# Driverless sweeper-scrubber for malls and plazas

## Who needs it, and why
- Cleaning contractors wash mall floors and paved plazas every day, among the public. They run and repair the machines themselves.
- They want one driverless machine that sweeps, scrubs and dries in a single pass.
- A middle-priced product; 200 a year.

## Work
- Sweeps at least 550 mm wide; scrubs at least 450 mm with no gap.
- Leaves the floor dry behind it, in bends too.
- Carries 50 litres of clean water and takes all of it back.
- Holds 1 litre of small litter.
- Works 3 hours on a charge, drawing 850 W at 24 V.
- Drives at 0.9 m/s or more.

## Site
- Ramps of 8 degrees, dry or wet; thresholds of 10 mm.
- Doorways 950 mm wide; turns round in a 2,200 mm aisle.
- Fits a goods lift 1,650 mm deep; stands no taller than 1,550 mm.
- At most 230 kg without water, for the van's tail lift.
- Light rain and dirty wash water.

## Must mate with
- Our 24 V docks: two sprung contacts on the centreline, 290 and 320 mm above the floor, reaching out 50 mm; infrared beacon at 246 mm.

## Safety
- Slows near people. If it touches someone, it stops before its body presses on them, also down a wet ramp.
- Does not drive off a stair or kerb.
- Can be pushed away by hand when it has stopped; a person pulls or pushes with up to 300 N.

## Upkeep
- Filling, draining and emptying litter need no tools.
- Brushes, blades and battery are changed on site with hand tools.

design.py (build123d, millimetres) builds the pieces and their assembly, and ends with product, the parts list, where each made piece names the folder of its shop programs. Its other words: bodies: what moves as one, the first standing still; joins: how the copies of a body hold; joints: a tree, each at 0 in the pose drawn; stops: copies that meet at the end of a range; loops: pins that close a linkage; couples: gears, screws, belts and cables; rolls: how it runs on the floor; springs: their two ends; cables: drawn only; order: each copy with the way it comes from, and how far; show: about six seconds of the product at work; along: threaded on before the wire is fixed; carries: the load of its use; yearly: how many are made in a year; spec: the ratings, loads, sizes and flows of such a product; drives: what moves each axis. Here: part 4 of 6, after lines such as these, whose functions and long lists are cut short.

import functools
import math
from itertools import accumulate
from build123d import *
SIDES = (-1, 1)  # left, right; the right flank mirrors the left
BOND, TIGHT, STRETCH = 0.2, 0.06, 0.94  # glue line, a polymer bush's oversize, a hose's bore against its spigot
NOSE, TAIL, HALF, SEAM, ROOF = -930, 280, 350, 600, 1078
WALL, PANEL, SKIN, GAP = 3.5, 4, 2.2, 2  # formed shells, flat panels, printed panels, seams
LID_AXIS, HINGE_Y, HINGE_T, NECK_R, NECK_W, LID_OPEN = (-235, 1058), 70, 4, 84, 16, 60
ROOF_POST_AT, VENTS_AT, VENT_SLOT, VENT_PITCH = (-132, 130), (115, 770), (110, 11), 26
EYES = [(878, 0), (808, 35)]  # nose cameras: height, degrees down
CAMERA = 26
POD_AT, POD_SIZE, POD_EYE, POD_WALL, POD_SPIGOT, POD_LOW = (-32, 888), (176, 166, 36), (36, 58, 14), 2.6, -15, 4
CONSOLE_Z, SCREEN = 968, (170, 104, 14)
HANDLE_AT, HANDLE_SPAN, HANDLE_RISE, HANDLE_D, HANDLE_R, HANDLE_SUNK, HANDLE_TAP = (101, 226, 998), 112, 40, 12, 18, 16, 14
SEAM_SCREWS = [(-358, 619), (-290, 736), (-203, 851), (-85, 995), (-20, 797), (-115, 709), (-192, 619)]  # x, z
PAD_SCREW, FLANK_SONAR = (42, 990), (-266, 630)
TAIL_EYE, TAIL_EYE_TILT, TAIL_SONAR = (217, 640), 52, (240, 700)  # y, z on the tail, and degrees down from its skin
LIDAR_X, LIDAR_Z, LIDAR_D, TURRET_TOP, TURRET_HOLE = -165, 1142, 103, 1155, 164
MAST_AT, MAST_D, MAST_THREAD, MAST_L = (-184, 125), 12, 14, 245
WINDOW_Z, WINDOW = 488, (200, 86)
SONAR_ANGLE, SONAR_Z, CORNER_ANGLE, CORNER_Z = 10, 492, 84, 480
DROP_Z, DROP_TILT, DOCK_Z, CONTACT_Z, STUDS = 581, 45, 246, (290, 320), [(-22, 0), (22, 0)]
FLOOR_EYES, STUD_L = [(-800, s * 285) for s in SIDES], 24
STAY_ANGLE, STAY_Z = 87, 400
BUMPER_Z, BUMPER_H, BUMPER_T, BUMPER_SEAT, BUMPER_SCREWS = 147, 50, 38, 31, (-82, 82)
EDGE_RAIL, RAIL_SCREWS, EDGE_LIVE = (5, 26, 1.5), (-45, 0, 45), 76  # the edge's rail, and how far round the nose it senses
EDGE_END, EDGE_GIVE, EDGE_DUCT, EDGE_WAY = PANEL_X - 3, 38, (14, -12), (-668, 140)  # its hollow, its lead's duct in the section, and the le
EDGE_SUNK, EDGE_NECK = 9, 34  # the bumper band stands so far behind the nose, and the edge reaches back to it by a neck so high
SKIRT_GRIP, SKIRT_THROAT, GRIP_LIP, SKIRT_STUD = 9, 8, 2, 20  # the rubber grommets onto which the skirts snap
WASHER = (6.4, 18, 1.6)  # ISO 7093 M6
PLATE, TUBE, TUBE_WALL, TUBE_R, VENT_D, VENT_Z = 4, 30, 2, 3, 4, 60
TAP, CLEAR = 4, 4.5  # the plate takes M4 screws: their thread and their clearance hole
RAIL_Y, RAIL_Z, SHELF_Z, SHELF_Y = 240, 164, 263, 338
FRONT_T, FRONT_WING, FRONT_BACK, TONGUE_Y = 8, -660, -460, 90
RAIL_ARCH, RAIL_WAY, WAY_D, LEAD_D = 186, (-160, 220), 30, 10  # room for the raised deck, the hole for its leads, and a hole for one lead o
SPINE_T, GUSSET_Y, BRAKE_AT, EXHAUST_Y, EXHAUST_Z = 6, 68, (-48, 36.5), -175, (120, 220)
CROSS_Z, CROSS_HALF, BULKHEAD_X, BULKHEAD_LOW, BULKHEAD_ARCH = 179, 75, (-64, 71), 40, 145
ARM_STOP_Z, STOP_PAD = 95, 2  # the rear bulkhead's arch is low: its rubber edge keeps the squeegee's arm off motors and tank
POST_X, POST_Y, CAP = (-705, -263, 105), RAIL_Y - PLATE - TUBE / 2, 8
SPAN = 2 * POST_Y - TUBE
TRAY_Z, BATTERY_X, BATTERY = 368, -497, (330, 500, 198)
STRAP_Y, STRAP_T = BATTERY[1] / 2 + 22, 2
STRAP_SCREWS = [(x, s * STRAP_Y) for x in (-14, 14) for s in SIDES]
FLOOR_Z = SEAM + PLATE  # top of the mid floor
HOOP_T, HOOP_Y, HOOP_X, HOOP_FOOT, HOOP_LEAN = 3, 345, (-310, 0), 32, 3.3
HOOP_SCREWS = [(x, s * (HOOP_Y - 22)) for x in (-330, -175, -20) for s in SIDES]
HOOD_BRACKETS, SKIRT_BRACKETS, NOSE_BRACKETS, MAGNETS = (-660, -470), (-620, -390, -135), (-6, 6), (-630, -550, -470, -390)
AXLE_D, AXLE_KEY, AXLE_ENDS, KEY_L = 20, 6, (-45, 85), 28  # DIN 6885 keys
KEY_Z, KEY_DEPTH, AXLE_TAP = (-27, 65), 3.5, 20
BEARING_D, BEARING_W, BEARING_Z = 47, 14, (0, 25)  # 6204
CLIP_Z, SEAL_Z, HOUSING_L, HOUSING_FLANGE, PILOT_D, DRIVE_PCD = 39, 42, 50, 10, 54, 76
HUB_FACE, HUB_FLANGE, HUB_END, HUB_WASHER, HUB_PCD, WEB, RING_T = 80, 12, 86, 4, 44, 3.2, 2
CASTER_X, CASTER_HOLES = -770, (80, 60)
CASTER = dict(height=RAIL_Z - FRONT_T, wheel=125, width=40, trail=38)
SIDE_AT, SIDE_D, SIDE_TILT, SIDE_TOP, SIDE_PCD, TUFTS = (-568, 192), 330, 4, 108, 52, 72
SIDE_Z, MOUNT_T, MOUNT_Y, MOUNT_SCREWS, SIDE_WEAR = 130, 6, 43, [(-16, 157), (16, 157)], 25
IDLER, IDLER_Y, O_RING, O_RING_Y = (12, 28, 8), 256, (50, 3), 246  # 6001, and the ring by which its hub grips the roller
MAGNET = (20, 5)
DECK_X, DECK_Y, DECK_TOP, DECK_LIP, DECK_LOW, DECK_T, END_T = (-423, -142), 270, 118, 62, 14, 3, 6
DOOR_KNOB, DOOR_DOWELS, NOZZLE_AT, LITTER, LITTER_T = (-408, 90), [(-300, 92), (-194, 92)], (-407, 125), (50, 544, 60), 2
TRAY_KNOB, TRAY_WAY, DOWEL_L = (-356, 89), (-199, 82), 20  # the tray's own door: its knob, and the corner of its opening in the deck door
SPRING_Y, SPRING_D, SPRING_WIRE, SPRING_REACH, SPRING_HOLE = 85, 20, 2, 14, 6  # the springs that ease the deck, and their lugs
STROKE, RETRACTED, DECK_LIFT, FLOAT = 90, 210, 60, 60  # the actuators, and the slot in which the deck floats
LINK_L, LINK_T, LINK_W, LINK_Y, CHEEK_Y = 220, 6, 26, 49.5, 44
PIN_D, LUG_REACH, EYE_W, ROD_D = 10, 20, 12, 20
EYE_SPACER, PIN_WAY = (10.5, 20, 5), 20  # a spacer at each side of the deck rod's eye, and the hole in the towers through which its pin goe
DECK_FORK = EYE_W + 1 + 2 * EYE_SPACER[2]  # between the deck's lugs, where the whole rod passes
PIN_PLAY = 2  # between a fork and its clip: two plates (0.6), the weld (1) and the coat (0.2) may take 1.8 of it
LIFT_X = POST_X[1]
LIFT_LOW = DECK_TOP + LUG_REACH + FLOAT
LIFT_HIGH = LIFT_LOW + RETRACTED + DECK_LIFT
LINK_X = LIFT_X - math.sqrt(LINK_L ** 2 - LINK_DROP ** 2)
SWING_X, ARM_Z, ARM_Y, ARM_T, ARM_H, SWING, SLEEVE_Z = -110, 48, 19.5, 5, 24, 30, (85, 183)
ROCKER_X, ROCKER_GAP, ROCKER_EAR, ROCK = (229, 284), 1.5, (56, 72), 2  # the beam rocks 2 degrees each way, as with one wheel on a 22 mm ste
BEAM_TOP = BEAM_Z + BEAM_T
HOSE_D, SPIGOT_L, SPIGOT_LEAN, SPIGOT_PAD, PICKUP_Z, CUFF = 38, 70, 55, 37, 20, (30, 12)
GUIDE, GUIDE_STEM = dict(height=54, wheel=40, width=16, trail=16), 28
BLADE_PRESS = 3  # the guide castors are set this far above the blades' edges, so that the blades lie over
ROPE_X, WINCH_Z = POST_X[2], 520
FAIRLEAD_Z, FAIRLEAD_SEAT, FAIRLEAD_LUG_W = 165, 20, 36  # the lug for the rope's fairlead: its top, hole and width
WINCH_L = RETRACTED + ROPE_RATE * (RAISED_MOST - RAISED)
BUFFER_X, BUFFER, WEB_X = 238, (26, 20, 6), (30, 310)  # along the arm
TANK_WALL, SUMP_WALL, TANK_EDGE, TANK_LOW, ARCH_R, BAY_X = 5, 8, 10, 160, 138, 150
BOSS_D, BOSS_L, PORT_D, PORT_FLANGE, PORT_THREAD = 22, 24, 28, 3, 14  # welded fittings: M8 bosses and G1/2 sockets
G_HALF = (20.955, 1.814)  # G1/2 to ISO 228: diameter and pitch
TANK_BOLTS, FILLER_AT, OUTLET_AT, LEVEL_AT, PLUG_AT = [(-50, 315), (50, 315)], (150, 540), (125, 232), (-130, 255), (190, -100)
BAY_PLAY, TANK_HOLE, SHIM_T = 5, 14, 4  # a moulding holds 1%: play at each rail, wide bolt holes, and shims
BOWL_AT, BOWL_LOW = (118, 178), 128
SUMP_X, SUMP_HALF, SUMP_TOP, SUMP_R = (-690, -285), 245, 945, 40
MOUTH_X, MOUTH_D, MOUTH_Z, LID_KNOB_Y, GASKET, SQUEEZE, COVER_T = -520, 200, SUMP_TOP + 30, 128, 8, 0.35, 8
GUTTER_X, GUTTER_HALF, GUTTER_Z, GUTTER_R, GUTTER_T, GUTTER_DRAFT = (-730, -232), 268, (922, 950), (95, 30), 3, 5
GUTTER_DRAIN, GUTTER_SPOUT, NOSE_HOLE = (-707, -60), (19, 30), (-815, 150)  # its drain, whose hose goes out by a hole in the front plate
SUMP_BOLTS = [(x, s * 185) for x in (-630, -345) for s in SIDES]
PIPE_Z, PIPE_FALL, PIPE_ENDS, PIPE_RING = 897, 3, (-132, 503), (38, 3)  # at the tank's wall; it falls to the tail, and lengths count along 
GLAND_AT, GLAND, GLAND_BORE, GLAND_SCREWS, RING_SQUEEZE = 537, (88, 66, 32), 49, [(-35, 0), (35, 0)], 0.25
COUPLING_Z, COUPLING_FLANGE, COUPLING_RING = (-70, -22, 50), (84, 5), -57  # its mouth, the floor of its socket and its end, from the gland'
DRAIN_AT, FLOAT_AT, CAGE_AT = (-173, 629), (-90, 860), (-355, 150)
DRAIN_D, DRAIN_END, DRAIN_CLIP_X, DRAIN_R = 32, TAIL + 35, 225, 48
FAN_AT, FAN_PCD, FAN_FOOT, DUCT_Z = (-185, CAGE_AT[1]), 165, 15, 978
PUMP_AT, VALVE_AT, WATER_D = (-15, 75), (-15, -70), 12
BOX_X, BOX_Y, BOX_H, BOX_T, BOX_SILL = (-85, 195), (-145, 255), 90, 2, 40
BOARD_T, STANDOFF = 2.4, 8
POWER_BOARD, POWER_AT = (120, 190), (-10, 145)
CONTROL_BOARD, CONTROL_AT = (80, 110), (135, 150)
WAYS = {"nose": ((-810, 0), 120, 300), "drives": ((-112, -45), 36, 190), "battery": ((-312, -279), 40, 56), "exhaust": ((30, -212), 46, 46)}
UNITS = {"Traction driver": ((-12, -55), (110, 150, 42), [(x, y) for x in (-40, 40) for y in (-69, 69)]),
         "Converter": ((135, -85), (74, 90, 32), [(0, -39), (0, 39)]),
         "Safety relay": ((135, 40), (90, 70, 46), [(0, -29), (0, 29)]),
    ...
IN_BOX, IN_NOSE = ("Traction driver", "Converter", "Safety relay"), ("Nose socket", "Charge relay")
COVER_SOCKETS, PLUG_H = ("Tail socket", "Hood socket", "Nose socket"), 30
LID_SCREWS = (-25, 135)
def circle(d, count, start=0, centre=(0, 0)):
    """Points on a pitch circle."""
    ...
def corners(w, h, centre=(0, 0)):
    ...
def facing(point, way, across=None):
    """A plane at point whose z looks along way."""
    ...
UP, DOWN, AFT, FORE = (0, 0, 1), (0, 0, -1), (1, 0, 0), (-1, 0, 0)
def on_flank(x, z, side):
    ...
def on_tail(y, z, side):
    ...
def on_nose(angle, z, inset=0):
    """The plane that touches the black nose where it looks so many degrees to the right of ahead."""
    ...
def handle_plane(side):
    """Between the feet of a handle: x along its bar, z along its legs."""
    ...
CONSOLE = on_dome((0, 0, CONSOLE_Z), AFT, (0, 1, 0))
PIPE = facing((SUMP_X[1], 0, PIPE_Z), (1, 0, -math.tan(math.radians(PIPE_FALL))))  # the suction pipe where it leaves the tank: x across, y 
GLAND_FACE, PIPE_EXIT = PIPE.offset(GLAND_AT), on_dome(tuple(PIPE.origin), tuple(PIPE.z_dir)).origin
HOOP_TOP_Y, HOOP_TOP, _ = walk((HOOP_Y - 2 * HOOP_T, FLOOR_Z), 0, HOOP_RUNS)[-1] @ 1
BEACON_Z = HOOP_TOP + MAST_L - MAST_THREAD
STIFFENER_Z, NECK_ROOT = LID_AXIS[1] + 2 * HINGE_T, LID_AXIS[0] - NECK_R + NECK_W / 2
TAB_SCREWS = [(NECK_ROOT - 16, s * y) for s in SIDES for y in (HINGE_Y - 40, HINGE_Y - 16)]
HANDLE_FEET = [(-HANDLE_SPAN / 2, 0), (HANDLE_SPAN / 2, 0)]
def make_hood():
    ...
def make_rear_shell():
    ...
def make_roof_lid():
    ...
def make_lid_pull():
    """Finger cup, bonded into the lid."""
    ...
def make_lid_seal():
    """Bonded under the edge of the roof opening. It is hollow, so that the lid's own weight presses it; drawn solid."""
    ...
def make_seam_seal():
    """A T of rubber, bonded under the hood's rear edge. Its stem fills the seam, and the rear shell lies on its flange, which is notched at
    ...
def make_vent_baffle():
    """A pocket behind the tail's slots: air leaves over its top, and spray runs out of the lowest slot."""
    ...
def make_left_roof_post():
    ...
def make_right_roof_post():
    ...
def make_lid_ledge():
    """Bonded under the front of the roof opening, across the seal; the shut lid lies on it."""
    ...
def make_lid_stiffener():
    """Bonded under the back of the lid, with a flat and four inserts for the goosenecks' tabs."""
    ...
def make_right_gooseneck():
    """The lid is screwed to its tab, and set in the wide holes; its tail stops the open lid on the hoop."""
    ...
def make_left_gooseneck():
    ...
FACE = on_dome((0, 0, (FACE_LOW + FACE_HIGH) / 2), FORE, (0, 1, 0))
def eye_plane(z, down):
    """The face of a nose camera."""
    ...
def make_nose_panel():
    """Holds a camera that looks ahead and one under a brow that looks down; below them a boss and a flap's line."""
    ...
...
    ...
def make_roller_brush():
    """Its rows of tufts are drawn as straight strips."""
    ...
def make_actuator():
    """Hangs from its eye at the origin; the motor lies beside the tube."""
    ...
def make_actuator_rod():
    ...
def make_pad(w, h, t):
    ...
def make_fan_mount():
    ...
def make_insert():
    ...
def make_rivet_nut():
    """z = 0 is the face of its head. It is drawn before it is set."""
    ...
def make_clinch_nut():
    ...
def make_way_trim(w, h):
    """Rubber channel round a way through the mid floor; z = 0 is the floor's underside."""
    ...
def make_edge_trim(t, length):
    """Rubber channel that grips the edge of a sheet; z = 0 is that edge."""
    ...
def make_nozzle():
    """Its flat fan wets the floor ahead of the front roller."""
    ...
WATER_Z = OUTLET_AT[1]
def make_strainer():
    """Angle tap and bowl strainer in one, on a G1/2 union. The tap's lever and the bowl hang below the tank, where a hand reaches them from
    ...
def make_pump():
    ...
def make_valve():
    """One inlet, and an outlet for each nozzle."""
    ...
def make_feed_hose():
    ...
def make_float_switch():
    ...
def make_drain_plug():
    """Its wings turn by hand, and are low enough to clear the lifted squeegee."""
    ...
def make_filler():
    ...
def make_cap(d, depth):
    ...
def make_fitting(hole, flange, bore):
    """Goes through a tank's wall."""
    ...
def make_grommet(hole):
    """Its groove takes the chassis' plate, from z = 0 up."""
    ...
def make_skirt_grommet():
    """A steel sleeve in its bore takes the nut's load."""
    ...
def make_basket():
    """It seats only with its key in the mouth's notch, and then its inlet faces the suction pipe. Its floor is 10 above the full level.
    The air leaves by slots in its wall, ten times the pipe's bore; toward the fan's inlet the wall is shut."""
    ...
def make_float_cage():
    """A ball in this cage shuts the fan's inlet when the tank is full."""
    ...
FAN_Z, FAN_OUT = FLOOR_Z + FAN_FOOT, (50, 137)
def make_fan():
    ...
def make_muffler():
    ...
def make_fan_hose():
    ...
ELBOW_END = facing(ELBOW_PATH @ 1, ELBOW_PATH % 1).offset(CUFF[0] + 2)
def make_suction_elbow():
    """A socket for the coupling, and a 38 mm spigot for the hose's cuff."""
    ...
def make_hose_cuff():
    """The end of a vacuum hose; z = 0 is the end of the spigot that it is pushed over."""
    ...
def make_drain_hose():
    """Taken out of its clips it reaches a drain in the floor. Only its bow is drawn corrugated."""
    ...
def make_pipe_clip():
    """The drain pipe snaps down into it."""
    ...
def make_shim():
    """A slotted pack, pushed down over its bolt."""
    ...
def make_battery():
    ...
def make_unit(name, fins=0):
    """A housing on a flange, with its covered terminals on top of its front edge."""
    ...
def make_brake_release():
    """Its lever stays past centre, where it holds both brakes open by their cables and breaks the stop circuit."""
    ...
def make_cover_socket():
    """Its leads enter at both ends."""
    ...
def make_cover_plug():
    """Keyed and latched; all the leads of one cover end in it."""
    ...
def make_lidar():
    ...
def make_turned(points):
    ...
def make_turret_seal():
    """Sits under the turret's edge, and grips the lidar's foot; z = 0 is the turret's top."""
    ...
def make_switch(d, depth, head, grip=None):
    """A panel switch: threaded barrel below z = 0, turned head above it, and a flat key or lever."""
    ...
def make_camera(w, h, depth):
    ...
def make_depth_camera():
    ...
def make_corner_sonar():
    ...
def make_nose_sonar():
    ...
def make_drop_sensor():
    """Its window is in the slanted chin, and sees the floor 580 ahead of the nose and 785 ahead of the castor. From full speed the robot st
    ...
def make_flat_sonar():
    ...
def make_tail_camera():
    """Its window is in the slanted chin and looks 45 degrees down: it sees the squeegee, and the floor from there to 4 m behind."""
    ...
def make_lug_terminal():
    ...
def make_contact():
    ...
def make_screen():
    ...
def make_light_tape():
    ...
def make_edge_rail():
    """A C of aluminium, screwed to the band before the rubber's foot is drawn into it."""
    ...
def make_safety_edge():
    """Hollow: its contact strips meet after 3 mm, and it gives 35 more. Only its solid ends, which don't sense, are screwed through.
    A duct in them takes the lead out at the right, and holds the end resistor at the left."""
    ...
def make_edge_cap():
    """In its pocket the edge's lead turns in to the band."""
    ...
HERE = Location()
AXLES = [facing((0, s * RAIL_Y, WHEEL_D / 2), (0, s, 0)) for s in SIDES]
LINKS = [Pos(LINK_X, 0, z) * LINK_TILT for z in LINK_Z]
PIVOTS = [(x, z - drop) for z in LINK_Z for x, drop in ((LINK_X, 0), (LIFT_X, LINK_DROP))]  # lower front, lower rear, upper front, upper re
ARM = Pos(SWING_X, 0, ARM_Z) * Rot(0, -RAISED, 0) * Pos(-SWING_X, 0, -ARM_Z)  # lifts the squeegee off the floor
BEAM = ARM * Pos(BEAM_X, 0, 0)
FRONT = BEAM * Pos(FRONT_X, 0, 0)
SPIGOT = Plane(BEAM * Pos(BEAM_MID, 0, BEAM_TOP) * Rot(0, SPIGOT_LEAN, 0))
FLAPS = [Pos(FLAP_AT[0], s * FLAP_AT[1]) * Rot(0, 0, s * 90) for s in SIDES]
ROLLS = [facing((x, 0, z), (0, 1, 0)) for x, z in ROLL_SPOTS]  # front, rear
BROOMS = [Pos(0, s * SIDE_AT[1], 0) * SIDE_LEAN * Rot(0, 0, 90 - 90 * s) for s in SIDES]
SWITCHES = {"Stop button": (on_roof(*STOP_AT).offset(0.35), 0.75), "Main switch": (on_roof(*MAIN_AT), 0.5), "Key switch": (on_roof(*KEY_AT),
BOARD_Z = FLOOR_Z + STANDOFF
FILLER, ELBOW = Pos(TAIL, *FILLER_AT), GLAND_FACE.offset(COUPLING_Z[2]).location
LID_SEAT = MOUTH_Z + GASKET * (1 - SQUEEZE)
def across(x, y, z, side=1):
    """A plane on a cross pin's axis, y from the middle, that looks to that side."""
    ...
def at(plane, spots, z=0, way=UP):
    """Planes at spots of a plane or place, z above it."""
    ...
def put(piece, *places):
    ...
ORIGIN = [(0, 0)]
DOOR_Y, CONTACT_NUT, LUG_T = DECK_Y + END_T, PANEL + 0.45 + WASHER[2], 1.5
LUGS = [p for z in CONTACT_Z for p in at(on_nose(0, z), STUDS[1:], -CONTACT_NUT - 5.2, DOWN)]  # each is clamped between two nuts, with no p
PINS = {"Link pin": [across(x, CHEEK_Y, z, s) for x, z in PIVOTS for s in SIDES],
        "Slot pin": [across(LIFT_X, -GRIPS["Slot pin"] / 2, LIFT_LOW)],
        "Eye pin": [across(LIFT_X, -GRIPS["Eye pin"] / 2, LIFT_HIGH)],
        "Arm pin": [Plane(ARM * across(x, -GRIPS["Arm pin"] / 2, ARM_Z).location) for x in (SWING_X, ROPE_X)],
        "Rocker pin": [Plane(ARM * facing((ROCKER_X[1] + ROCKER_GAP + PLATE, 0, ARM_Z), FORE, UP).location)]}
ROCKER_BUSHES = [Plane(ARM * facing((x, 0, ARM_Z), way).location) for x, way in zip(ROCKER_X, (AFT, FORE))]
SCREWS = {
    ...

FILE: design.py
    "Tank bolt": ("ISO4762 M8x25", [facing((x, s * (RAIL_Y - PLATE - SWING_WASHER), z), (0, -s, 0)) for s in SIDES for x, z in TANK_BOLTS]),
    "Strap screw": ("ISO7380 M4x6", at(Pos(BATTERY_X, 0, 0), STRAP_SCREWS, TRAY_Z + PLATE + STRAP_T)),
    "Floor bolt": ("ISO7380 M8x12", at(HERE, [(x, s * POST_Y) for x in POST_X for s in SIDES], FLOOR_Z)),
    "Sump bolt": ("ISO4762 M8x20", at(HERE, SUMP_BOLTS, SEAM, DOWN)),
    "Fan screw": ("ISO4762 M6x10", at(HERE, circle(FAN_PCD, 3, 0, FAN_AT), FAN_Z + 4)),
    "Unit screw": ("ISO4762 M4x8", [p for name, spots in UNIT_SCREWS.items() if name not in IN_BOX for p in at(HERE, spots, UNIT_Z[name] + 3)]),
    "Clip screw": ("ISO4762 M4x8", at(HERE, [(DRAIN_CLIP_X, DRAIN_AT[0])], FLOOR_Z + 3)),
    "Driver screw": ("ISO4762 M4x10", [p for name in IN_BOX for p in at(HERE, UNIT_SCREWS[name], UNIT_Z[name] + 3)]),
    "Board screw": ("ISO4762 M3x6", at(HERE, BOARD_SPOTS, BOARD_Z + BOARD_T)),
    "Box screw": ("ISO7380 M4x8", [facing((x, y + s * BOX_T, FLOOR_Z + BOX_SCREW_Z), (0, s, 0)) for s, y in zip(SIDES, BOX_Y) for x in LID_SCREWS]),
    "Hoop screw": ("ISO7380 M4x8", at(HERE, HOOP_SCREWS, FLOOR_Z + HOOP_T)),
    "Lidar screw": ("ISO4762 M6x12", at(HERE, [(LIDAR_X, 0)], LIDAR_Z - PLATE, DOWN)),
    "Hinge bolt": ("ISO4762 M6x20", [across(LID_AXIS[0], HINGE_Y + HINGE_T + 2.1, LID_AXIS[1], s) for s in SIDES]),
    "Lid screw": ("ISO7380 M4x8", at(HERE, TAB_SCREWS, STIFFENER_Z - HINGE_T, DOWN)),
    "Roof screw": ("ISO4762 M6x12", at(HERE, [(ROOF_POST_AT[0], s * ROOF_POST_AT[1]) for s in SIDES], HOOP_TOP - HOOP_T - WASHER[2], DOWN)),
    "Shell screw": ("ISO7380 M4x12", [on_flank(*spot, s) for s in SIDES for spot in SEAM_SCREWS]),
    "Pad screw": ("TAPPING 4.2x13", [on_flank(*PAD_SCREW, s) for s in SIDES]),
    "Handle screw": ("ISO4762 M6x16", [p for s in SIDES for p in at(handle_plane(s), HANDLE_FEET, -HANDLE_SUNK - 6 - WASHER[2], DOWN)]),
    "Hood screw": ("ISO4762 M4x8", at(HERE, HOOD_SPOTS, SEAM, DOWN)),
    "Nose screw": ("ISO4762 M4x12", at(HERE, NOSE_SPOTS, RAIL_Z - FRONT_T, DOWN)),
    "Stay screw": ("ISO7380 M4x10", [on_nose(s * STAY_ANGLE, STAY_Z) for s in SIDES]),
    "Camera screw": ("ISO4762 M3x6", at(on_nose(0, WINDOW_Z), [(-22.5, 0), (22.5, 0)], -62, DOWN)),
    "Rail screw": ("ISO7380 M4x6", [on_nose(a, BUMPER_Z, EDGE_SUNK - BOND - EDGE_RAIL[2]) for a in RAIL_SCREWS]),
    "Bumper screw": ("ISO7380 M4x45", [on_nose(a, BUMPER_Z, -BUMPER_SEAT) for a in BUMPER_SCREWS]),
    "Coupling screw": ("ISO7380 M4x12", at(GLAND_FACE, GLAND_SCREWS, COUPLING_FLANGE[1])),
}
NUTS = {
    "Caster nut": ("ISO7040 M8", at(HERE, corners(*CASTER_HOLES, (CASTER_X, 0)), CASTER["height"] - 5, DOWN)),
    "Winch nut": ("ISO7040 M10", [across(ROPE_X, EYE_W / 2 + PLATE, WINCH_Z, -1)]),
    "Hinge nut": ("ISO7040 M6", [facing((LID_AXIS[0], s * (HINGE_Y - 1.6 - PLATE), LID_AXIS[1]), (0, -s, 0)) for s in SIDES]),
    "Fan nut": ("ISO7040 M6", at(HERE, circle(FAN_PCD, 3, 0, FAN_AT), SEAM, DOWN)),
    "Contact nut": ("ISO4032 M6", [p for z in CONTACT_Z for p in at(on_nose(0, z), STUDS, -CONTACT_NUT, DOWN)] + [lug.offset(LUG_T) for lug in LUGS]),
}
NUT_SIZES = {"ISO7040 M6": (6, 10, 7), "ISO7040 M8": (8, 13, 9.2), "ISO7040 M10": (10, 16, 11.4), "ISO4032 M6": (6, 10, 5.2)}
# The clean tank's inserts stand proud, so that they bear on the shims.
INSERTS = [plane.offset(proud) for ports, proud in ((clean_tank_ports(), BAY_PLAY - SHIM_T), (recovery_tank_ports(), 0)) for plane, d in ports if d == BOSS_D]
SOCKETS = [plane for plane, d in clean_tank_ports() + recovery_tank_ports() if d == PORT_D]  # outlet, low level, drain, high level
RIVETS = [plane.offset(-WALL - 0.05) for plane in SCREWS["Shell screw"][1]]
CLINCHES = [Plane(plane.offset(-2 * BOX_T).origin, z_dir=-plane.z_dir) for plane in SCREWS["Box screw"][1]]
HOSE_CLAMPS = [facing((BOWL_AT[0] - 29, BOWL_AT[1], WATER_Z), AFT), *(across(PUMP_AT[0], y, WATER_Z) for y in (PUMP_AT[1] + 42, PUMP_AT[1] - 42, VALVE_AT[1] + 32))]
GUIDES = at(BEAM, GUIDE_SPOTS, BLADE_PRESS)
WASHERS = [p.offset(-WASHER[2]) for p in SCREWS["Roller screw"][1] + SCREWS["Handle screw"][1] + NUTS["Contact nut"][1][:4] + SCREWS["Side mount screw"][1] + SCREWS["Idler screw"][1] + SCREWS["Roof screw"][1]]
EXHAUST_PIPE = facing((BULKHEAD_X[1] + PLATE + HOSE_D / 2, EXHAUST_Y, EXHAUST_Z[0]), UP)
CUFFS = [SPIGOT.offset(SPIGOT_L), Plane(ELBOW * ELBOW_END.location), EXHAUST_PIPE.offset(EXHAUST_Z[1] - EXHAUST_Z[0])]


def screws(name):
    return put(make_screw(SCREWS[name][0]), *SCREWS[name][1])


def nuts(name):
    return put(make_nut(*NUT_SIZES[NUTS[name][0]]), *NUTS[name][1])


def panel_nut(name):
    plane, sag = SWITCHES[name]
    return at(plane, ORIGIN, -WALL - sag, DOWN)[0]


def unit_place(name):
    return Pos(*UNITS[name][0], UNIT_Z[name])


def way_trim(name):
    centre, w, h = WAYS[name]
    return Pos(*centre, SEAM) * make_way_trim(w, h)


if __name__ == "__main__":
    assembly = Compound(children=[
        Pos(0, 0, RAIL_Z - FRONT_T) * make_front_plate(),  # Front plate-1
        HERE * make_left_rail(),  # Left rail-1
        HERE * make_right_rail(),  # Right rail-1
        Pos(0, 0, CROSS_Z - PLATE) * make_cross_plate(),  # Cross plate-1
        Pos(BULKHEAD_X[0], 0, 0) * make_bulkhead(),  # Bulkhead-1
        Pos(BULKHEAD_X[1], 0, 0) * make_rear_bulkhead(),  # Rear bulkhead-1
        Pos(BULKHEAD_X[1] + PLATE / 2, 0, ARM_STOP_Z) * Rot(180, 0, 0) * make_edge_trim(PLATE, 2 * round(ARCH_Y - 4)),  # Arch trim-1
        Pos(SWING_X, 0, 0) * make_swing_sleeve(),  # Swing sleeve-1
        HERE * make_spine(),  # Spine-1
        *put(make_gusset(), *(Pos(SWING_X, 0, 0) * Rot(0, 0, s * GUSSET_TURN) for s in SIDES)),  # Gusset
        EXHAUST_PIPE.location * make_exhaust_pipe(),  # Exhaust pipe-1
        across(RAIL_WAY[0], RAIL_Y - PLATE, RAIL_WAY[1]).location * make_grommet(WAY_D),  # Rail grommet-1
        *put(make_grommet(LEAD_D), *at(HERE, BRAKE_SPOTS, CROSS_Z - PLATE)),  # Brake grommet
        *put(make_post(), *(Pos(x, s * POST_Y, RAIL_ARCH) * Rot(0, 0, 90 - 90 * s) for x in POST_X for s in SIDES)),  # Post
        *put(make_post_cap(), *(Pos(x, s * POST_Y, SEAM - CAP) for x in POST_X for s in SIDES)),  # Post cap
        *put(make_cross_tube(), *(across(x, -SPAN / 2, z + LUG_REACH + TUBE / 2) for x, z in ((LIFT_X, LIFT_HIGH), (ROPE_X, WINCH_Z))),
             *(facing((POST_X[0] + TUBE / 2, s * POST_Y, TRAY_Z - TUBE / 2), AFT) for s in SIDES)),  # Cross tube
        *put(make_actuator_lug(), *(Pos(x, s * (gap + PLATE) / 2, z + LUG_REACH) * Rot(0, 180, 0) for x, z, gap in ((LIFT_X, LIFT_HIGH, EYE_W + 1), (ROPE_X, WINCH_Z, EYE_W)) for s in SIDES)),  # Actuator lug
        facing((BULKHEAD_X[1] + PLATE, 0, FAIRLEAD_Z - PLATE / 2), AFT).location * make_fairlead_lug(),  # Fairlead lug-1
        *put(make_spring_lug(), *(Pos(LIFT_X, s * SPRING_Y, z) * Rot(0, turn, 0) for z, turn in ((LIFT_HIGH + LUG_REACH, 180), (DECK_TOP, 0)) for s in SIDES)),  # Spring lug
        *put(make_link_cheek(), *(Pos(LINK_X, s * (CHEEK_Y + PLATE / 2), RAIL_Z) for s in SIDES)),  # Link cheek
        Pos(BATTERY_X, 0, TRAY_Z) * make_battery_tray(),  # Battery tray-1
        HERE * make_bumper_band(),  # Bumper band-1
        across(EDGE_WAY[0], HALF - EDGE_SUNK - PLATE, EDGE_WAY[1]).location * make_grommet(LEAD_D),  # Edge grommet-1
        HERE * make_nose_stay(),  # Nose stay-1

        *put(make_drive_motor(), *AXLES),  # Drive motor
        *put(make_drive_output(), *AXLES),  # Drive output
        *put(make_axle_housing(), *AXLES),  # Axle housing
        *put(make_ring(29.3, BEARING_D, BEARING_W), *(axle.offset(z) for axle in AXLES for z in BEARING_Z)),  # Bearing outer ring
        *put(make_ring(AXLE_D, 28.6, BEARING_W), *(axle.offset(z) for axle in AXLES for z in BEARING_Z)),  # Bearing inner ring
        *put(make_bearing_spacer(), *AXLES),  # Bearing spacer
        *put(make_clip(41, 49.5, 1.75, 8), *(axle.offset(CLIP_Z) for axle in AXLES)),  # Circlip
        *put(make_ring(30, BEARING_D, 7), *(axle.offset(SEAL_Z) for axle in AXLES)),  # Shaft seal
        *put(make_axle(), *AXLES),  # Axle
        *put(make_key(), *(axle.location * Pos(AXLE_D / 2 - KEY_DEPTH, 0, z) for axle in AXLES for z in KEY_Z)),  # Axle key
        *put(make_wheel_hub(), *AXLES),  # Wheel hub
        *put(make_ring(8.4, 23, HUB_WASHER), *(axle.offset(HUB_END) for axle in AXLES)),  # Axle washer
        *put(make_wheel_rim(), *AXLES),  # Wheel rim
        *put(make_tyre(), *AXLES),  # Tyre
        *put(make_wheel_ring(), *(axle.offset(HUB_FACE + WEB) for axle in AXLES)),  # Wheel ring
        *put(make_hub_cap(), *AXLES),  # Hub cap
        *screws("Drive bolt"),  # Drive bolt
        *screws("Axle bolt"),  # Axle bolt
        *screws("Wheel bolt"),  # Wheel bolt
        Pos(CASTER_X, 0, 0) * make_caster_plate(),  # Caster plate-1
        Pos(CASTER_X, 0, 0) * make_caster_fork(**CASTER, crown=CASTER_CROWN),  # Caster fork-1
        Pos(CASTER_X, 0, 0) * make_caster_wheel(**CASTER),  # Caster wheel-1
        *screws("Caster bolt"),  # Caster bolt
        *nuts("Caster nut"),  # Caster nut

        *put(make_side_mount(), *BROOMS),  # Side mount
        *put(make_side_motor(), *(Pos(broom.position) * Rot(0, -SIDE_TILT, 0) * Pos(0, 0, SIDE_Z) for broom in BROOMS)),  # Side motor
        *put(make_side_shaft(), *(broom * Pos(0, 0, SIDE_Z) for broom in BROOMS)),  # Side shaft
        *put(make_side_brush(), *BROOMS),  # Side brush
        *screws("Side mount screw"),  # Side mount screw
        *screws("Side motor screw"),  # Side motor screw
        *screws("Side brush screw"),  # Side brush screw

        HERE * make_deck_plate(),  # Deck plate-1
        HERE * make_tray_shelf(),  # Tray shelf-1
        Pos(0, DOOR_Y, 0) * make_motor_plate(),  # Motor plate-1
        Pos(0, END_T - DECK_Y, 0) * make_door_frame(),  # Door frame-1
        *put(make_side_arm(), *(Pos(0, s * (SIDE_AT[1] - MOUNT_Y - MOUNT_T / 2), 0) for s in SIDES)),  # Side arm
        *put(make_deck_lug(), *(Pos(LIFT_X, s * (DECK_FORK + PLATE) / 2, DECK_TOP) for s in SIDES)),  # Deck lug
        *put(make_deck_tower(), *(Pos(LIFT_X, s * (CHEEK_Y + PLATE / 2), DECK_TOP) for s in SIDES)),  # Deck tower
        *put(make_flap_wing(), *FLAPS),  # Flap wing
        *put(make_flap_holder(), *FLAPS),  # Flap holder
        *put(make_deck_flap(), *FLAPS),  # Deck flap
        *put(make_flap_band(), *FLAPS),  # Flap band
        *screws("Flap screw"),  # Flap screw
        *put(make_roller_motor(), *ROLLS),  # Roller motor
        *put(make_roller_drum(), *ROLLS),  # Roller drum
        *screws("Roller motor screw"),  # Roller motor screw
        *put(make_roller_brush(), *ROLLS),  # Roller brush
        Pos(LITTER_X, LITTER_Y, SHELF_TOP) * make_litter_tray(),  # Litter tray-1
        Pos(0, -DECK_Y, 0) * make_deck_door(),  # Deck door-1
        *put(make_ring(0, 6, DOWEL_L), *(across(x, DECK_Y - END_T, z, -1) for x, z in DOOR_DOWELS)),  # Door dowel
        across(DOOR_KNOB[0], DOOR_Y, DOOR_KNOB[1], -1).location * make_star_knob(12),  # Door knob-1
        Pos(0, -DOOR_Y, 0) * make_tray_door(),  # Tray door-1
        across(TRAY_KNOB[0], DOOR_Y + PLATE, TRAY_KNOB[1], -1).location * make_star_knob(10, 32, 20, 6),  # Tray knob-1
        *put(make_idler_pin(), *ROLLS),  # Idler pin
        *screws("Idler screw"),  # Idler screw
        *put(make_ring(IDLER[0], 17, IDLER[2], -IDLER_Y), *ROLLS),  # Idler inner ring
        *put(make_ring(17.4, IDLER[1], IDLER[2], -IDLER_Y), *ROLLS),  # Idler outer ring
        *put(make_idler_hub(), *ROLLS),  # Idler hub
        *put(make_o_ring(*O_RING), *(roll.offset(-O_RING_Y) for roll in ROLLS)),  # Hub O-ring
        *put(make_nozzle(), *at(HERE, NOZZLE_SPOTS, DECK_TOP)),  # Nozzle
        *put(make_link_bar(), *(link * Pos(0, s * (LINK_Y + LINK_T / 2), 0) for link in LINKS for s in SIDES)),  # Link bar
        *put(make_link_tube(), *(link * across(LINK_L * 0.45, -LINK_Y, 0).location for link in LINKS)),  # Link tube
        *put(make_bush(PIN_D, PIN_D + 2, 18, 1, ARM_T), *(across(x, LINK_Y, z, s) for x, z in PIVOTS for s in SIDES), *(across(SWING_X, ARM_Y, ARM_Z, s) for s in SIDES), *ROCKER_BUSHES),  # Pivot bush
        *put(make_link_pin(), *PINS["Link pin"]),  # Link pin
        *put(make_slot_pin(), *PINS["Slot pin"]),  # Slot pin
        *put(make_ring(*EYE_SPACER), *(across(LIFT_X, DECK_FORK / 2 - EYE_SPACER[2], LIFT_LOW, s) for s in SIDES)),  # Eye spacer
        *put(make_eye_pin(), *PINS["Eye pin"]),  # Eye pin
        *put(make_arm_pin(), *PINS["Arm pin"]),  # Arm pin
        *put(make_rocker_pin(), *PINS["Rocker pin"]),  # Rocker pin
        *put(make_clip(8, 16, 1, 7), *(p.offset(GRIPS[name] + PIN_PLAY + 0.025) for name, planes in PINS.items() for p in planes)),  # Pin clip
        *put(make_actuator(), Pos(LIFT_X, 0, LIFT_HIGH), Pos(ROPE_X, 0, WINCH_Z) * Rot(0, 0, 180)),  # Actuator
        *put(make_actuator_rod(), Pos(LIFT_X, 0, LIFT_LOW), Pos(ROPE_X, 0, WINCH_Z - WINCH_L)),  # Actuator rod
        *screws("Winch bolt"),  # Winch bolt
        *nuts("Winch nut"),  # Winch nut
        Pos(ROPE_X, 0, FAIRLEAD_Z) * make_fairlead(),  # Fairlead-1
        *put(make_deck_spring(), *(Pos(LIFT_X, s * SPRING_Y, 0) * Rot(0, 0, 90 - 90 * s) for s in SIDES)),  # Deck spring

        *put(make_bush(20, 23, 30, 1.5, 20), facing((SWING_X, 0, SLEEVE_Z[0]), UP), facing((SWING_X, 0, SLEEVE_Z[1]), DOWN)),  # Swing bush
        Pos(SWING_X, 0, 0) * make_swing_pin(),  # Swing pin-1
        Pos(SWING_X, 0, SWING_TOP) * make_ring(9, 28, SWING_WASHER),  # Swing washer-1
        *screws("Swing screw"),  # Swing screw
        *put(make_arm_bar(), *(ARM * Pos(SWING_X, s * (ARM_Y + ARM_T / 2), ARM_Z) for s in SIDES)),  # Arm bar
        ARM * Pos(SWING_X, 0, ARM_Z - ARM_H / 2) * make_arm_web(),  # Arm web-1
        ARM * Pos(ROCKER_X[0], 0, ARM_Z) * make_rocker_cheek(),  # Rocker cheek-1
        ARM * Pos(ROCKER_X[1] - ARM_T, 0, ARM_Z) * make_rocker_yoke(),  # Rocker yoke-1
        *put(make_rocker_lug(), *(ARM * facing((x + s * (ROCKER_GAP + PLATE / 2), 0, BEAM_TOP), DOWN, (0, 1, 0)).location for x, s in zip(ROCKER_X, SIDES))),  # Rocker lug
        *put(make_pad(*BUFFER), *(ARM * across(SWING_X + BUFFER_X, ARM_Y + ARM_T, ARM_Z, s).location for s in SIDES)),  # Swing buffer
        BEAM * Pos(0, 0, BEAM_TOP) * make_swing_plate(),  # Swing plate-1
        BEAM * make_beam_plate(),  # Beam plate-1
        FRONT * make_front_wall(),  # Front wall-1
        BEAM * make_rear_wall(),  # Rear wall-1
        SPIGOT.location * make_spigot(),  # Spigot-1
        BEAM * Pos(BEAM_MID, 0, PICKUP_Z) * make_pickup(),  # Pickup-1
        FRONT * make_front_blade(),  # Front blade-1
        BEAM * make_rear_blade(),  # Rear blade-1
        FRONT * make_front_band(),  # Front band-1
        BEAM * make_rear_band(),  # Rear band-1
        *screws("Blade screw"),  # Blade screw
        *put(make_roller_sleeve(), *at(BEAM, ROLLER_SPOTS, BEAM_TOP)),  # Roller sleeve
        *put(make_end_roller(), *at(BEAM, ROLLER_SPOTS, BEAM_TOP + ROLLER_LIFT)),  # End roller
        *put(make_ring(*WASHER), *WASHERS),  # Wide washer
        *screws("Roller screw"),  # Roller screw
        *put(make_guide_stem(), *GUIDES),  # Guide stem
        *put(make_caster_fork(**GUIDE, crown=GUIDE_CROWN), *GUIDES),  # Guide fork
        *put(make_caster_wheel(**GUIDE), *GUIDES),  # Guide wheel
        *put(make_star_knob(0), *at(BEAM, GUIDE_SPOTS, BEAM_TOP)),  # Guide knob
        *put(make_star_knob(12, high=14), *at(BEAM, KNOB_SPOTS, BEAM_TOP + PLATE)),  # Squeegee knob

        HERE * make_clean_tank(),  # Clean tank-1
        *put(make_insert(), *INSERTS),  # Tank insert
        *screws("Tank bolt"),  # Tank bolt
        *put(make_ring(9, 28, SWING_WASHER), *(p.offset(-SWING_WASHER) for p in SCREWS["Tank bolt"][1])),  # Tank washer
        *put(make_shim(), *(Plane.XZ.offset(-s * (RAIL_Y + SHIM_T / 2) - SHIM_T / 2).location * Pos(spot) for s in SIDES for spot in TANK_BOLTS)),  # Tank shim
        FILLER * make_filler(),  # Filler neck-1
        FILLER * Pos(42, 0, 54) * make_cap(48, 14),  # Filler cap-1
        *put(make_fitting(PORT_D, 38, G_HALF[0]), *SOCKETS),  # Tank socket
        *put(make_float_switch(), *(socket.offset(PORT_FLANGE) for socket in SOCKETS[1::2])),  # Float switch
        SOCKETS[2].offset(PORT_FLANGE).location * make_drain_plug(),  # Drain plug-1
        Pos(BAY_X - PORT_FLANGE, *OUTLET_AT) * make_strainer(),  # Strainer-1
        Pos(*PUMP_AT, CROSS_Z) * make_pump(),  # Pump-1
        Pos(*VALVE_AT, CROSS_Z) * make_valve(),  # Solenoid valve-1
        *screws("Pump screw"),  # Pump screw
        HERE * make_feed_hose(),  # Feed hose-1
        across(PUMP_AT[0], VALVE_AT[1] + 22, WATER_Z).location * make_ring(WATER_D * STRETCH, WATER_D + 5, PUMP_AT[1] - VALVE_AT[1] - 54),  # Pressure hose-1
        *put(make_ring(WATER_D + 4.6, WATER_D + 6, 7, -3.5), *HOSE_CLAMPS),  # Hose clamp
        Pos(BATTERY_X, 0, TRAY_Z + PLATE) * make_battery(),  # Battery-1
        Pos(BATTERY_X, 0, TRAY_Z + PLATE) * make_battery_strap(),  # Battery strap-1
        *screws("Strap screw"),  # Strap screw

        Pos(0, 0, SEAM) * make_mid_floor(),  # Mid floor-1
        *screws("Floor bolt"),  # Floor bolt
        way_trim("nose"),  # Nose trim-1
        way_trim("drives"),  # Drives trim-1
        way_trim("battery"),  # Battery trim-1
        way_trim("exhaust"),  # Exhaust trim-1
        HERE * make_recovery_tank(),  # Recovery tank-1
        *screws("Sump bolt"),  # Sump bolt
        Pos(MOUTH_X, 0, MOUTH_Z) * make_basket(),  # Debris basket-1
        Pos(MOUTH_X, 0, MOUTH_Z) * make_tank_gasket(),  # Tank gasket-1
        Pos(MOUTH_X, 0, LID_SEAT) * make_tank_lid(),  # Tank lid-1
        *put(make_star_knob(30), *at(HERE, [(MOUTH_X, s * LID_KNOB_Y) for s in SIDES], LID_SEAT + COVER_T)),  # Lid knob
        Pos(*CAGE_AT, SUMP_TOP) * make_float_cage(),  # Float cage-1
        HERE * make_gutter(),  # Gutter-1
        facing((*GUTTER_DRAIN, GUTTER_Z[0] + GUTTER_T), DOWN).location * make_gutter_spout(),  # Gutter spout-1
        PIPE.offset(PIPE_ENDS[0]).location * make_suction_pipe(),  # Suction pipe-1
        GLAND_FACE.location * make_pipe_gland(),  # Pipe gland-1
        *put(make_ring(4, 5, 8, -8), *at(GLAND_FACE, GLAND_SCREWS)),  # Gland insert
        GLAND_FACE.offset(-O_RING[1] * (1 - RING_SQUEEZE) / 2).location * make_o_ring(*O_RING),  # Gland O-ring-1
        GLAND_FACE.location * make_pipe_coupling(),  # Pipe coupling-1
        ELBOW * make_suction_elbow(),  # Suction elbow-1
        GLAND_FACE.offset(COUPLING_RING).location * make_o_ring(*PIPE_RING),  # Pipe O-ring-1
        *screws("Coupling screw"),  # Coupling screw
        *put(make_hose_cuff(), *CUFFS),  # Hose cuff
        facing((SUMP_X[1] - SUMP_WALL, *DRAIN_AT), AFT).location * make_drain_pipe(),  # Drain pipe-1
        Pos(DRAIN_CLIP_X, DRAIN_AT[0], FLOOR_Z) * make_pipe_clip(),  # Pipe clip-1
        *screws("Clip screw"),  # Clip screw
        HERE * make_drain_hose(),  # Drain hose-1
        along_drain(12).location * make_ring(HOSE_D - 1, HOSE_D + 0.6, 9),  # Drain clamp-1
        along_drain(-0.01).offset(0.5).location * make_cap((HOSE_D + 4) * STRETCH, 14),  # Drain cap-1
        HERE * make_hose_saddle(),  # Hose saddle-1
        HERE * make_hose_clip(),  # Hose clip-1
        *put(make_fan_mount(), *at(HERE, circle(FAN_PCD, 3, 0, FAN_AT), FLOOR_Z)),  # Fan mount
        *nuts("Fan nut"),  # Fan nut
        Pos(*FAN_AT, FAN_Z) * make_fan(),  # Vacuum fan-1
        *screws("Fan screw"),  # Fan screw
        facing((FAN_AT[0] + FAN_OUT[0], FAN_AT[1] - 74, FAN_Z + FAN_OUT[1]), (0, -1, 0)).location * make_muffler(),  # Muffler-1
        HERE * make_fan_hose(),  # Fan hose-1

        Pos(*BOX_AT, FLOOR_Z) * make_electronics_box(),  # Electronics box-1
        Pos(*BOX_AT, FLOOR_Z + BOX_H + BOX_T) * Rot(180, 0, 0) * make_box_lid(),  # Box lid-1
        *put(make_clinch_nut(), *CLINCHES),  # Box nut
        *screws("Box screw"),  # Box screw
        Pos(BOX_X[0] + BOX_T / 2, BOX_AT[1], FLOOR_Z + BOX_SILL) * make_edge_trim(BOX_T, BOX_SIZE[1] - 66),  # Box trim-1
        *put(make_ring(3, 4.2, STANDOFF), *at(HERE, BOARD_SPOTS, FLOOR_Z)),  # Standoff
        Pos(*POWER_AT, BOARD_Z) * make_power_board(),  # Power board-1
        Pos(*CONTROL_AT, BOARD_Z) * make_control_board(),  # Control board-1
        *screws("Board screw"),  # Board screw
        unit_place("Traction driver") * make_unit("Traction driver", 12),  # Traction driver-1
        unit_place("Converter") * make_unit("Converter", 8),  # Converter-1
        unit_place("Safety relay") * make_unit("Safety relay"),  # Safety relay-1
        unit_place("Computer") * make_unit("Computer", 18),  # Computer-1
        *put(make_unit("Contactor"), unit_place("Contactor"), unit_place("Second contactor")),  # Contactor
        unit_place("Precharge resistor") * make_unit("Precharge resistor", 6),  # Precharge resistor-1
        unit_place("Minus bar") * make_unit("Minus bar"),  # Minus bar-1
        unit_place("Power fuse") * make_unit("Power fuse"),  # Power fuse-1
        unit_place("Main fuse") * make_unit("Main fuse"),  # Main fuse-1
        unit_place("Branch fuse") * make_unit("Branch fuse"),  # Branch fuse-1
        unit_place("Charge relay") * make_unit("Charge relay"),  # Charge relay-1
        unit_place("Charge fuse") * make_unit("Charge fuse"),  # Charge fuse-1
        unit_place("Charge socket") * make_unit("Charge socket"),  # Charge socket-1
        unit_place("Brake release") * make_brake_release(),  # Brake release-1
        *put(make_cover_socket(), *(unit_place(name) for name in COVER_SOCKETS)),  # Cover socket
        *put(make_cover_plug(), *(unit_place(name) for name in COVER_SOCKETS)),  # Cover plug
        *screws("Unit screw"),  # Unit screw
        *screws("Driver screw"),  # Driver screw

        HERE * make_hoop(),  # Hoop-1
        *screws("Hoop screw"),  # Hoop screw
        *put(make_rivet_nut(), *RIVETS),  # Rivet nut
        Pos(LIDAR_X, 0, HOOP_TOP) * make_lidar_post(),  # Lidar post-1
        Pos(LIDAR_X, 0, LIDAR_Z - PLATE) * make_lidar_plate(),  # Lidar plate-1
        *put(make_ring(0, 4, 10), *at(Pos(LIDAR_X, 0, 0), LIDAR_DOWELS, LIDAR_Z - PLATE)),  # Lidar dowel
        Pos(LIDAR_X, 0, LIDAR_Z) * make_lidar(),  # Lidar-1
        Pos(LIDAR_X, 0, LIDAR_Z + 13) * make_ring(LIDAR_D - 8, LIDAR_D, 40),  # Lidar window-1
        *screws("Lidar screw"),  # Lidar screw
        Pos(*MAST_AT, HOOP_TOP) * make_mast_socket(),  # Mast socket-1
        Pos(*MAST_AT, HOOP_TOP) * make_mast(),  # Mast-1
        Pos(*MAST_AT, ROOF - 3) * make_turned([(MAST_D * STRETCH / 2, 0), (15, 0), (15, 8), (9, 12), (MAST_D * STRETCH / 2, 12)]),  # Mast collar-1
        Pos(*MAST_AT, BEACON_Z) * make_turned([(MAST_D / 2, 0), (11, 0), (11, 10), (18, 28), (39, 28), (39, 34), (0, 34), (0, MAST_THREAD), (MAST_D / 2, MAST_THREAD)]),  # Beacon foot-1
        Pos(*MAST_AT, BEACON_Z + 34) * make_ring(0, 77, 44),  # Beacon body-1
        Pos(*MAST_AT, BEACON_Z + 78) * make_turned([(0, 0), (39, 0), (39, 7), (37.5, 7), (37.5, 54, 5), (0, 54)]),  # Beacon lens-1
        *put(make_hinge_lug(), *(Pos(LID_AXIS[0], s * (HINGE_Y - 1.6 - PLATE / 2), HOOP_TOP) for s in SIDES)),  # Hinge lug
        *put(make_ring(6.4, 24, 1.6), *(across(LID_AXIS[0], y, LID_AXIS[1], s) for y in (HINGE_Y - 1.6, HINGE_Y + HINGE_T) for s in SIDES)),  # Friction washer
        *put(make_ring(6.4, 12, 0.5), *(p.offset(-0.5) for p in SCREWS["Hinge bolt"][1])),  # Wave washer
        *screws("Hinge bolt"),  # Hinge bolt
        *nuts("Hinge nut"),  # Hinge nut
        HERE * make_left_gooseneck(),  # Left gooseneck-1
        HERE * make_right_gooseneck(),  # Right gooseneck-1
        HERE * make_roof_lid(),  # Roof lid-1
        HERE * make_lid_stiffener(),  # Lid stiffener-1
        *put(make_ring(4, 5, 5, -5), *at(HERE, TAB_SCREWS, STIFFENER_Z, DOWN)),  # Lid insert
        *screws("Lid screw"),  # Lid screw
        HERE * make_lid_pull(),  # Lid pull-1

        HERE * make_rear_shell(),  # Rear shell-1
        *screws("Shell screw"),  # Shell screw
        HERE * make_vent_baffle(),  # Vent baffle-1
        on_flank(*POD_AT, -1).location * make_left_pod(),  # Left pod-1
        on_flank(*POD_AT, 1).location * make_right_pod(),  # Right pod-1
        *put(make_camera(*POD_EYE), *(pod_eye(s) for s in SIDES)),  # Pod camera
        *put(make_flat_sonar(), *(on_flank(*FLANK_SONAR, s) for s in SIDES)),  # Flank sonar
        *put(make_flat_sonar(), *(on_tail(*TAIL_SONAR, s) for s in SIDES)),  # Tail sonar
        *put(make_tail_camera(), *(on_tail(*TAIL_EYE, s) for s in SIDES)),  # Tail camera
        handle_plane(-1).location * make_left_handle_pad(),  # Left handle pad-1
        handle_plane(1).location * make_right_handle_pad(),  # Right handle pad-1
        *screws("Pad screw"),  # Pad screw
        *put(make_handle(), *(handle_plane(s) for s in SIDES)),  # Handle
        *screws("Handle screw"),  # Handle screw
        CONSOLE.location * make_console(),  # Console-1
        CONSOLE.offset(-SCREEN[2] - 12).location * make_screen(),  # Touch screen-1
        SWITCHES["Main switch"][0].location * make_switch(22, 42, [(16, 0), (16, 5), (8, 7), (8, 16)], (30, 20, 8)),  # Main switch-1
        SWITCHES["Key switch"][0].location * make_switch(19, 30, [(12.5, 0), (12.5, 4, 1)], (20, 18, 5)),  # Key switch-1
        SWITCHES["Stop button"][0].location * make_switch(22, 42, [(15, 0), (15, 5), (9, 6), (9, 10), (20, 11), (20, 18), (12, 23, 10)]),  # Stop button-1
        SWITCHES["Antenna"][0].location * make_switch(12, 16, [(13, 0), (13, 4), (5, 7), (5, 16), (16, 20), (16, 37, 10)]),  # Antenna-1
        *put(make_nut(22, 27, 5), panel_nut("Stop button"), panel_nut("Main switch")),  # Switch nut
        panel_nut("Key switch").location * make_nut(19, 23, 4),  # Key switch nut-1
        panel_nut("Antenna").location * make_nut(12, 18, 6),  # Antenna nut-1

        HERE * make_hood(),  # Hood-1
        *put(make_hood_bracket(), *(Pos(x, s * HOOD_FOOT_Y, FLOOR_Z) * Rot(0, 0, s * 90) for s in SIDES for x in HOOD_BRACKETS)),  # Hood bracket
        *screws("Hood screw"),  # Hood screw
        HERE * make_lid_ledge(),  # Lid ledge-1
        HERE * make_lid_seal(),  # Lid seal-1
        HERE * make_seam_seal(),  # Seam seal-1
        HERE * make_left_roof_post(),  # Left roof post-1
        HERE * make_right_roof_post(),  # Right roof post-1
        *put(make_ring(6, 7, 8, -8), *(p.offset(-WASHER[2] - 0.5) for p in SCREWS["Roof screw"][1])),  # Roof insert
        *screws("Roof screw"),  # Roof screw
        Pos(LIDAR_X, 0, ROOF + BOND / 2) * make_turret(),  # Turret-1
        Pos(LIDAR_X, 0, TURRET_TOP) * make_turret_seal(),  # Turret seal-1
        FACE.location * make_nose_panel(),  # Nose panel-1
        *put(make_camera(CAMERA, CAMERA, CAMERA), *(eye_plane(*eye) for eye in EYES)),  # Nose camera

        HERE * make_nose_cover(),  # Nose cover-1
        *put(make_nose_bracket(), *(Pos(on_nose(a, RAIL_Z, PANEL + BOND).origin) * Rot(0, 0, 180 - a) for a in NOSE_BRACKETS)),  # Nose bracket
        *screws("Nose screw"),  # Nose screw
        *screws("Stay screw"),  # Stay screw
        HERE * make_diffuser(),  # Diffuser-1
        HERE * make_light_tape(),  # Light tape-1
        HERE * make_cowl(),  # Cowl-1
        on_nose(0, WINDOW_Z, 59.5).location * make_depth_camera(),  # Depth camera-1
        *screws("Camera screw"),  # Camera screw
        *put(make_nose_sonar(), *(on_nose(s * SONAR_ANGLE, SONAR_Z) for s in SIDES)),  # Nose sonar
        *put(make_corner_sonar(), *(on_nose(s * CORNER_ANGLE, CORNER_Z) for s in SIDES)),  # Corner sonar
        on_nose(0, DROP_Z).location * make_drop_sensor(),  # Drop sensor-1
        *put(make_switch(12, 30, [(9, 0), (9, 8, 2)]), *at(HERE, FLOOR_EYES, RAIL_Z - FRONT_T, DOWN)),  # Floor sensor
        *put(make_nut(12, 18, 6), *at(HERE, FLOOR_EYES, RAIL_Z)),  # Sensor nut
        on_nose(0, DOCK_Z).location * make_turned([(0, -14), (3.9, -14), (3.9, 0), (6, 0), (6, 3, 2), (0, 3)]),  # Dock sensor-1
        *put(make_contact(), *(on_nose(0, z) for z in CONTACT_Z)),  # Charging contact
        *nuts("Contact nut"),  # Contact nut
        *put(make_lug_terminal(), *LUGS),  # Contact lug
        HERE * make_edge_rail(),  # Edge rail-1
        *screws("Rail screw"),  # Rail screw
        HERE * make_safety_edge(),  # Safety edge-1
        *put(make_edge_cap(), *(Pos(EDGE_END, s * (HALF + BOND), BUMPER_Z) * Rot(90 - 90 * s, 0, 0) for s in SIDES)),  # Edge cap
        *screws("Bumper screw"),  # Bumper screw
        *put(make_side_skirt(), *(Pos(0, s * (HALF + BOND + PANEL / 2), 0) for s in SIDES)),  # Side skirt
        *put(make_skirt_bracket(), *(Pos(x, s * (HALF + BOND / 2), SHELF_Z - PLATE - GRIP_LIP) * Rot(0, 0, s * 90) * Rot(180, 0, 0) for s in SIDES for x in SKIRT_BRACKETS)),  # Skirt bracket
        *put(make_ring(0, TAP, SKIRT_STUD), *at(HERE, SKIRT_SPOTS, SHELF_Z, DOWN)),  # Skirt stud
        *put(make_skirt_grommet(), *at(HERE, SKIRT_SPOTS, SHELF_Z - PLATE, DOWN)),  # Skirt grommet
        *put(make_flange_nut(), *at(HERE, SKIRT_SPOTS, SHELF_Z - 2 * (PLATE + GRIP_LIP), DOWN)),  # Skirt nut
        *put(make_hatch(), *(Pos(0, s * (HALF - PANEL / 2), 0) for s in SIDES)),  # Hatch
        *put(make_ring(0, *MAGNET), *(across(x, HALF - PANEL - MAGNET[1], SEAM - 14, s) for s in SIDES for x in MAGNETS)),  # Hatch magnet
    ])


# ======== The product
def n(name, *numbers):
    """Copies by their numbers; the first if none is given."""
    return [f"{name}-{k}" for k in numbers or (1,)]


def upto(name, last, first=1):
    return n(name, *range(first, last + 1))


def pair(name):
    return n(name, 1, 2)


def made(material, finish, *names):
    return {name: {"folder": name.lower().replace(" ", "_"), "material": material, "finish": finish} for name in names}


def bought(what, finish, grams=None, material=None, threads=None):
    return {"bought": what, "finish": finish, **{k: v for k, v in (("grams", grams), ("material", material), ("threads", threads)) if v}}


PITCH = {3: 0.5, 4: 0.7, 5: 0.8, 6: 1, 8: 1.25, 10: 1.5, 12: 1.75}


def thread(male, d, z0, z1, spots=ORIGIN, pitch=None):
    return [{"male": male, "d": d, "pitch": pitch or PITCH[d], "from": [*spot, z0], "to": [*spot, z1]} for spot in spots]


def pipe_thread(male, start, end):
    return [{"male": male, "d": G_HALF[0], "pitch": G_HALF[1], "from": list(start), "to": list(end)}]


def step(copies, way, travel=60):
    return {"put": copies, "from": list(way), "travel": travel}


def route(copies, *moves):
    return {"put": copies, "path": [list(move) for move in moves]}


def first(copies):
    return {"put": copies}


def fitted(copies):
    """Hoses are bent and pushed on, clamps, trims, grommets and seals are opened and laid round, the safety edge is drawn into its rail; "threaded" stands for these."""
    return {"put": copies, "in_place": "threaded"}


def group(name, *steps):
    return {"group": name, "steps": list(steps)}


def along(name, planes, travel=40, start=1, way=1):
    """A step for each copy, which comes in along its plane's z."""
    return [step(n(name, start + k), plane.z_dir * way, travel) for k, plane in enumerate(planes)]


def driven(name, a=0, b=None, travel=None):
    """Steps for a run of screws or nuts."""
    standard, planes = {**SCREWS, **NUTS}[name]
    return along(name, planes[a:b], travel or float(standard.partition("x")[2] or 20) + 4, a + 1)

def joined(kind, others, *copies):
    """Joins each of the copies to the other one, or to its own of the others."""
    copies = [copy for some in copies for copy in some]
    return [[copy, others[k * len(others) // len(copies)], kind] for k, copy in enumerate(copies)]


def hinge(name, on, moves, point, axis, **more):
    return {"name": name, "type": "hinge", "on": on, "moves": moves, "at": list(point), "axis": list(axis), **more}


WHITE, BLACK, FRAME, STEEL = "#f1f0ec plastic", "#1e1d21 plastic", "black paint", "stainless steel"
DRIVE = "brushless geared motor 24 V 300 W 30:1 with hollow keyed clamp hub, Hall sensors, encoder and spring brake"
SIDE_MOTOR, DRUM_MOTOR = "sealed geared motor 24 V 40 W 100 rpm", "sealed geared drum motor 24 V 150 W, 600 rpm"
ACTUATOR, LIDAR = f"linear actuator 24 V 900 N, stroke {STROKE}, self-locking, with end switches", "16-line lidar 12 V 8 W"
BIG_CASTER, SMALL_CASTER = "plate swivel castor 125 mm, 200 kg", "stem swivel castor 40 mm, M8"
BEACON, EDGE, PLUG = "LED beacon 12 V 3 W", "safety edge 8k2, 35 mm overtravel, with mounting rail and end caps", "sealed latching connector IP67 with power and signal inserts"
PIECES = {
    **made("ASA", WHITE, "Hood", "Rear shell", "Roof lid", "Turret", "Left pod", "Right pod"),
    **made("PA12", "#f1f0ec paint", "Nose panel", "Console"),
    **made("PA12", "grey plastic", "Lid pull", "Lid ledge", "Lid stiffener", "Left handle pad", "Right handle pad", "Left roof post", "Right roof post", "Vent baffle"),
    **made("PA12", BLACK, "Hose clip", "Hose saddle", "Pipe gland"), **made("PVC", BLACK, "Pipe coupling"),
    **made("ASA", BLACK, "Cowl", "Nose cover", "Hatch", "Side skirt"),
    **made("acrylic", "#dbe6ff plastic", "Diffuser"), **made("acrylic", "clear", "Tank lid"),
    **made("HDPE", BLACK, "Clean tank", "Drain pipe"), **made("HDPE", "#8d949b plastic", "Recovery tank", "Gutter", "Gutter spout", "Suction pipe"),
    **made("mild steel S235", FRAME, "Front plate", "Left rail", "Right rail", "Cross plate", "Bulkhead", "Swing sleeve", "Post", "Post cap", "Cross tube", "Actuator lug", "Link cheek",
           "Battery tray", "Bumper band", "Nose stay", "Deck plate", "Deck tower", "Deck lug", "Flap holder", "Arm bar", "Arm web", "Swing plate", "Beam plate",
           "Front wall", "Rear wall", "Spigot", "Pickup", "Spine", "Gusset", "Exhaust pipe", "Tray shelf", "Motor plate", "Door frame", "Deck door", "Flap wing", "Side arm",
           "Rear bulkhead", "Tray door", "Spring lug", "Rocker cheek", "Rocker yoke", "Rocker lug", "Fairlead lug"),
    **made("mild steel S235", "grey paint", "Mid floor", "Hoop", "Lidar post", "Lidar plate", "Hinge lug", "Mast socket"),
    **made("mild steel S235", "zinc steel", "Link bar", "Link tube", "Battery strap", "Hood bracket", "Nose bracket", "Skirt bracket", "Side mount"),
    **made("stainless steel 304", STEEL, "Flap band", "Front band", "Rear band", "Wheel ring", "Handle", "Mast", "Left gooseneck", "Right gooseneck", "Litter tray"),
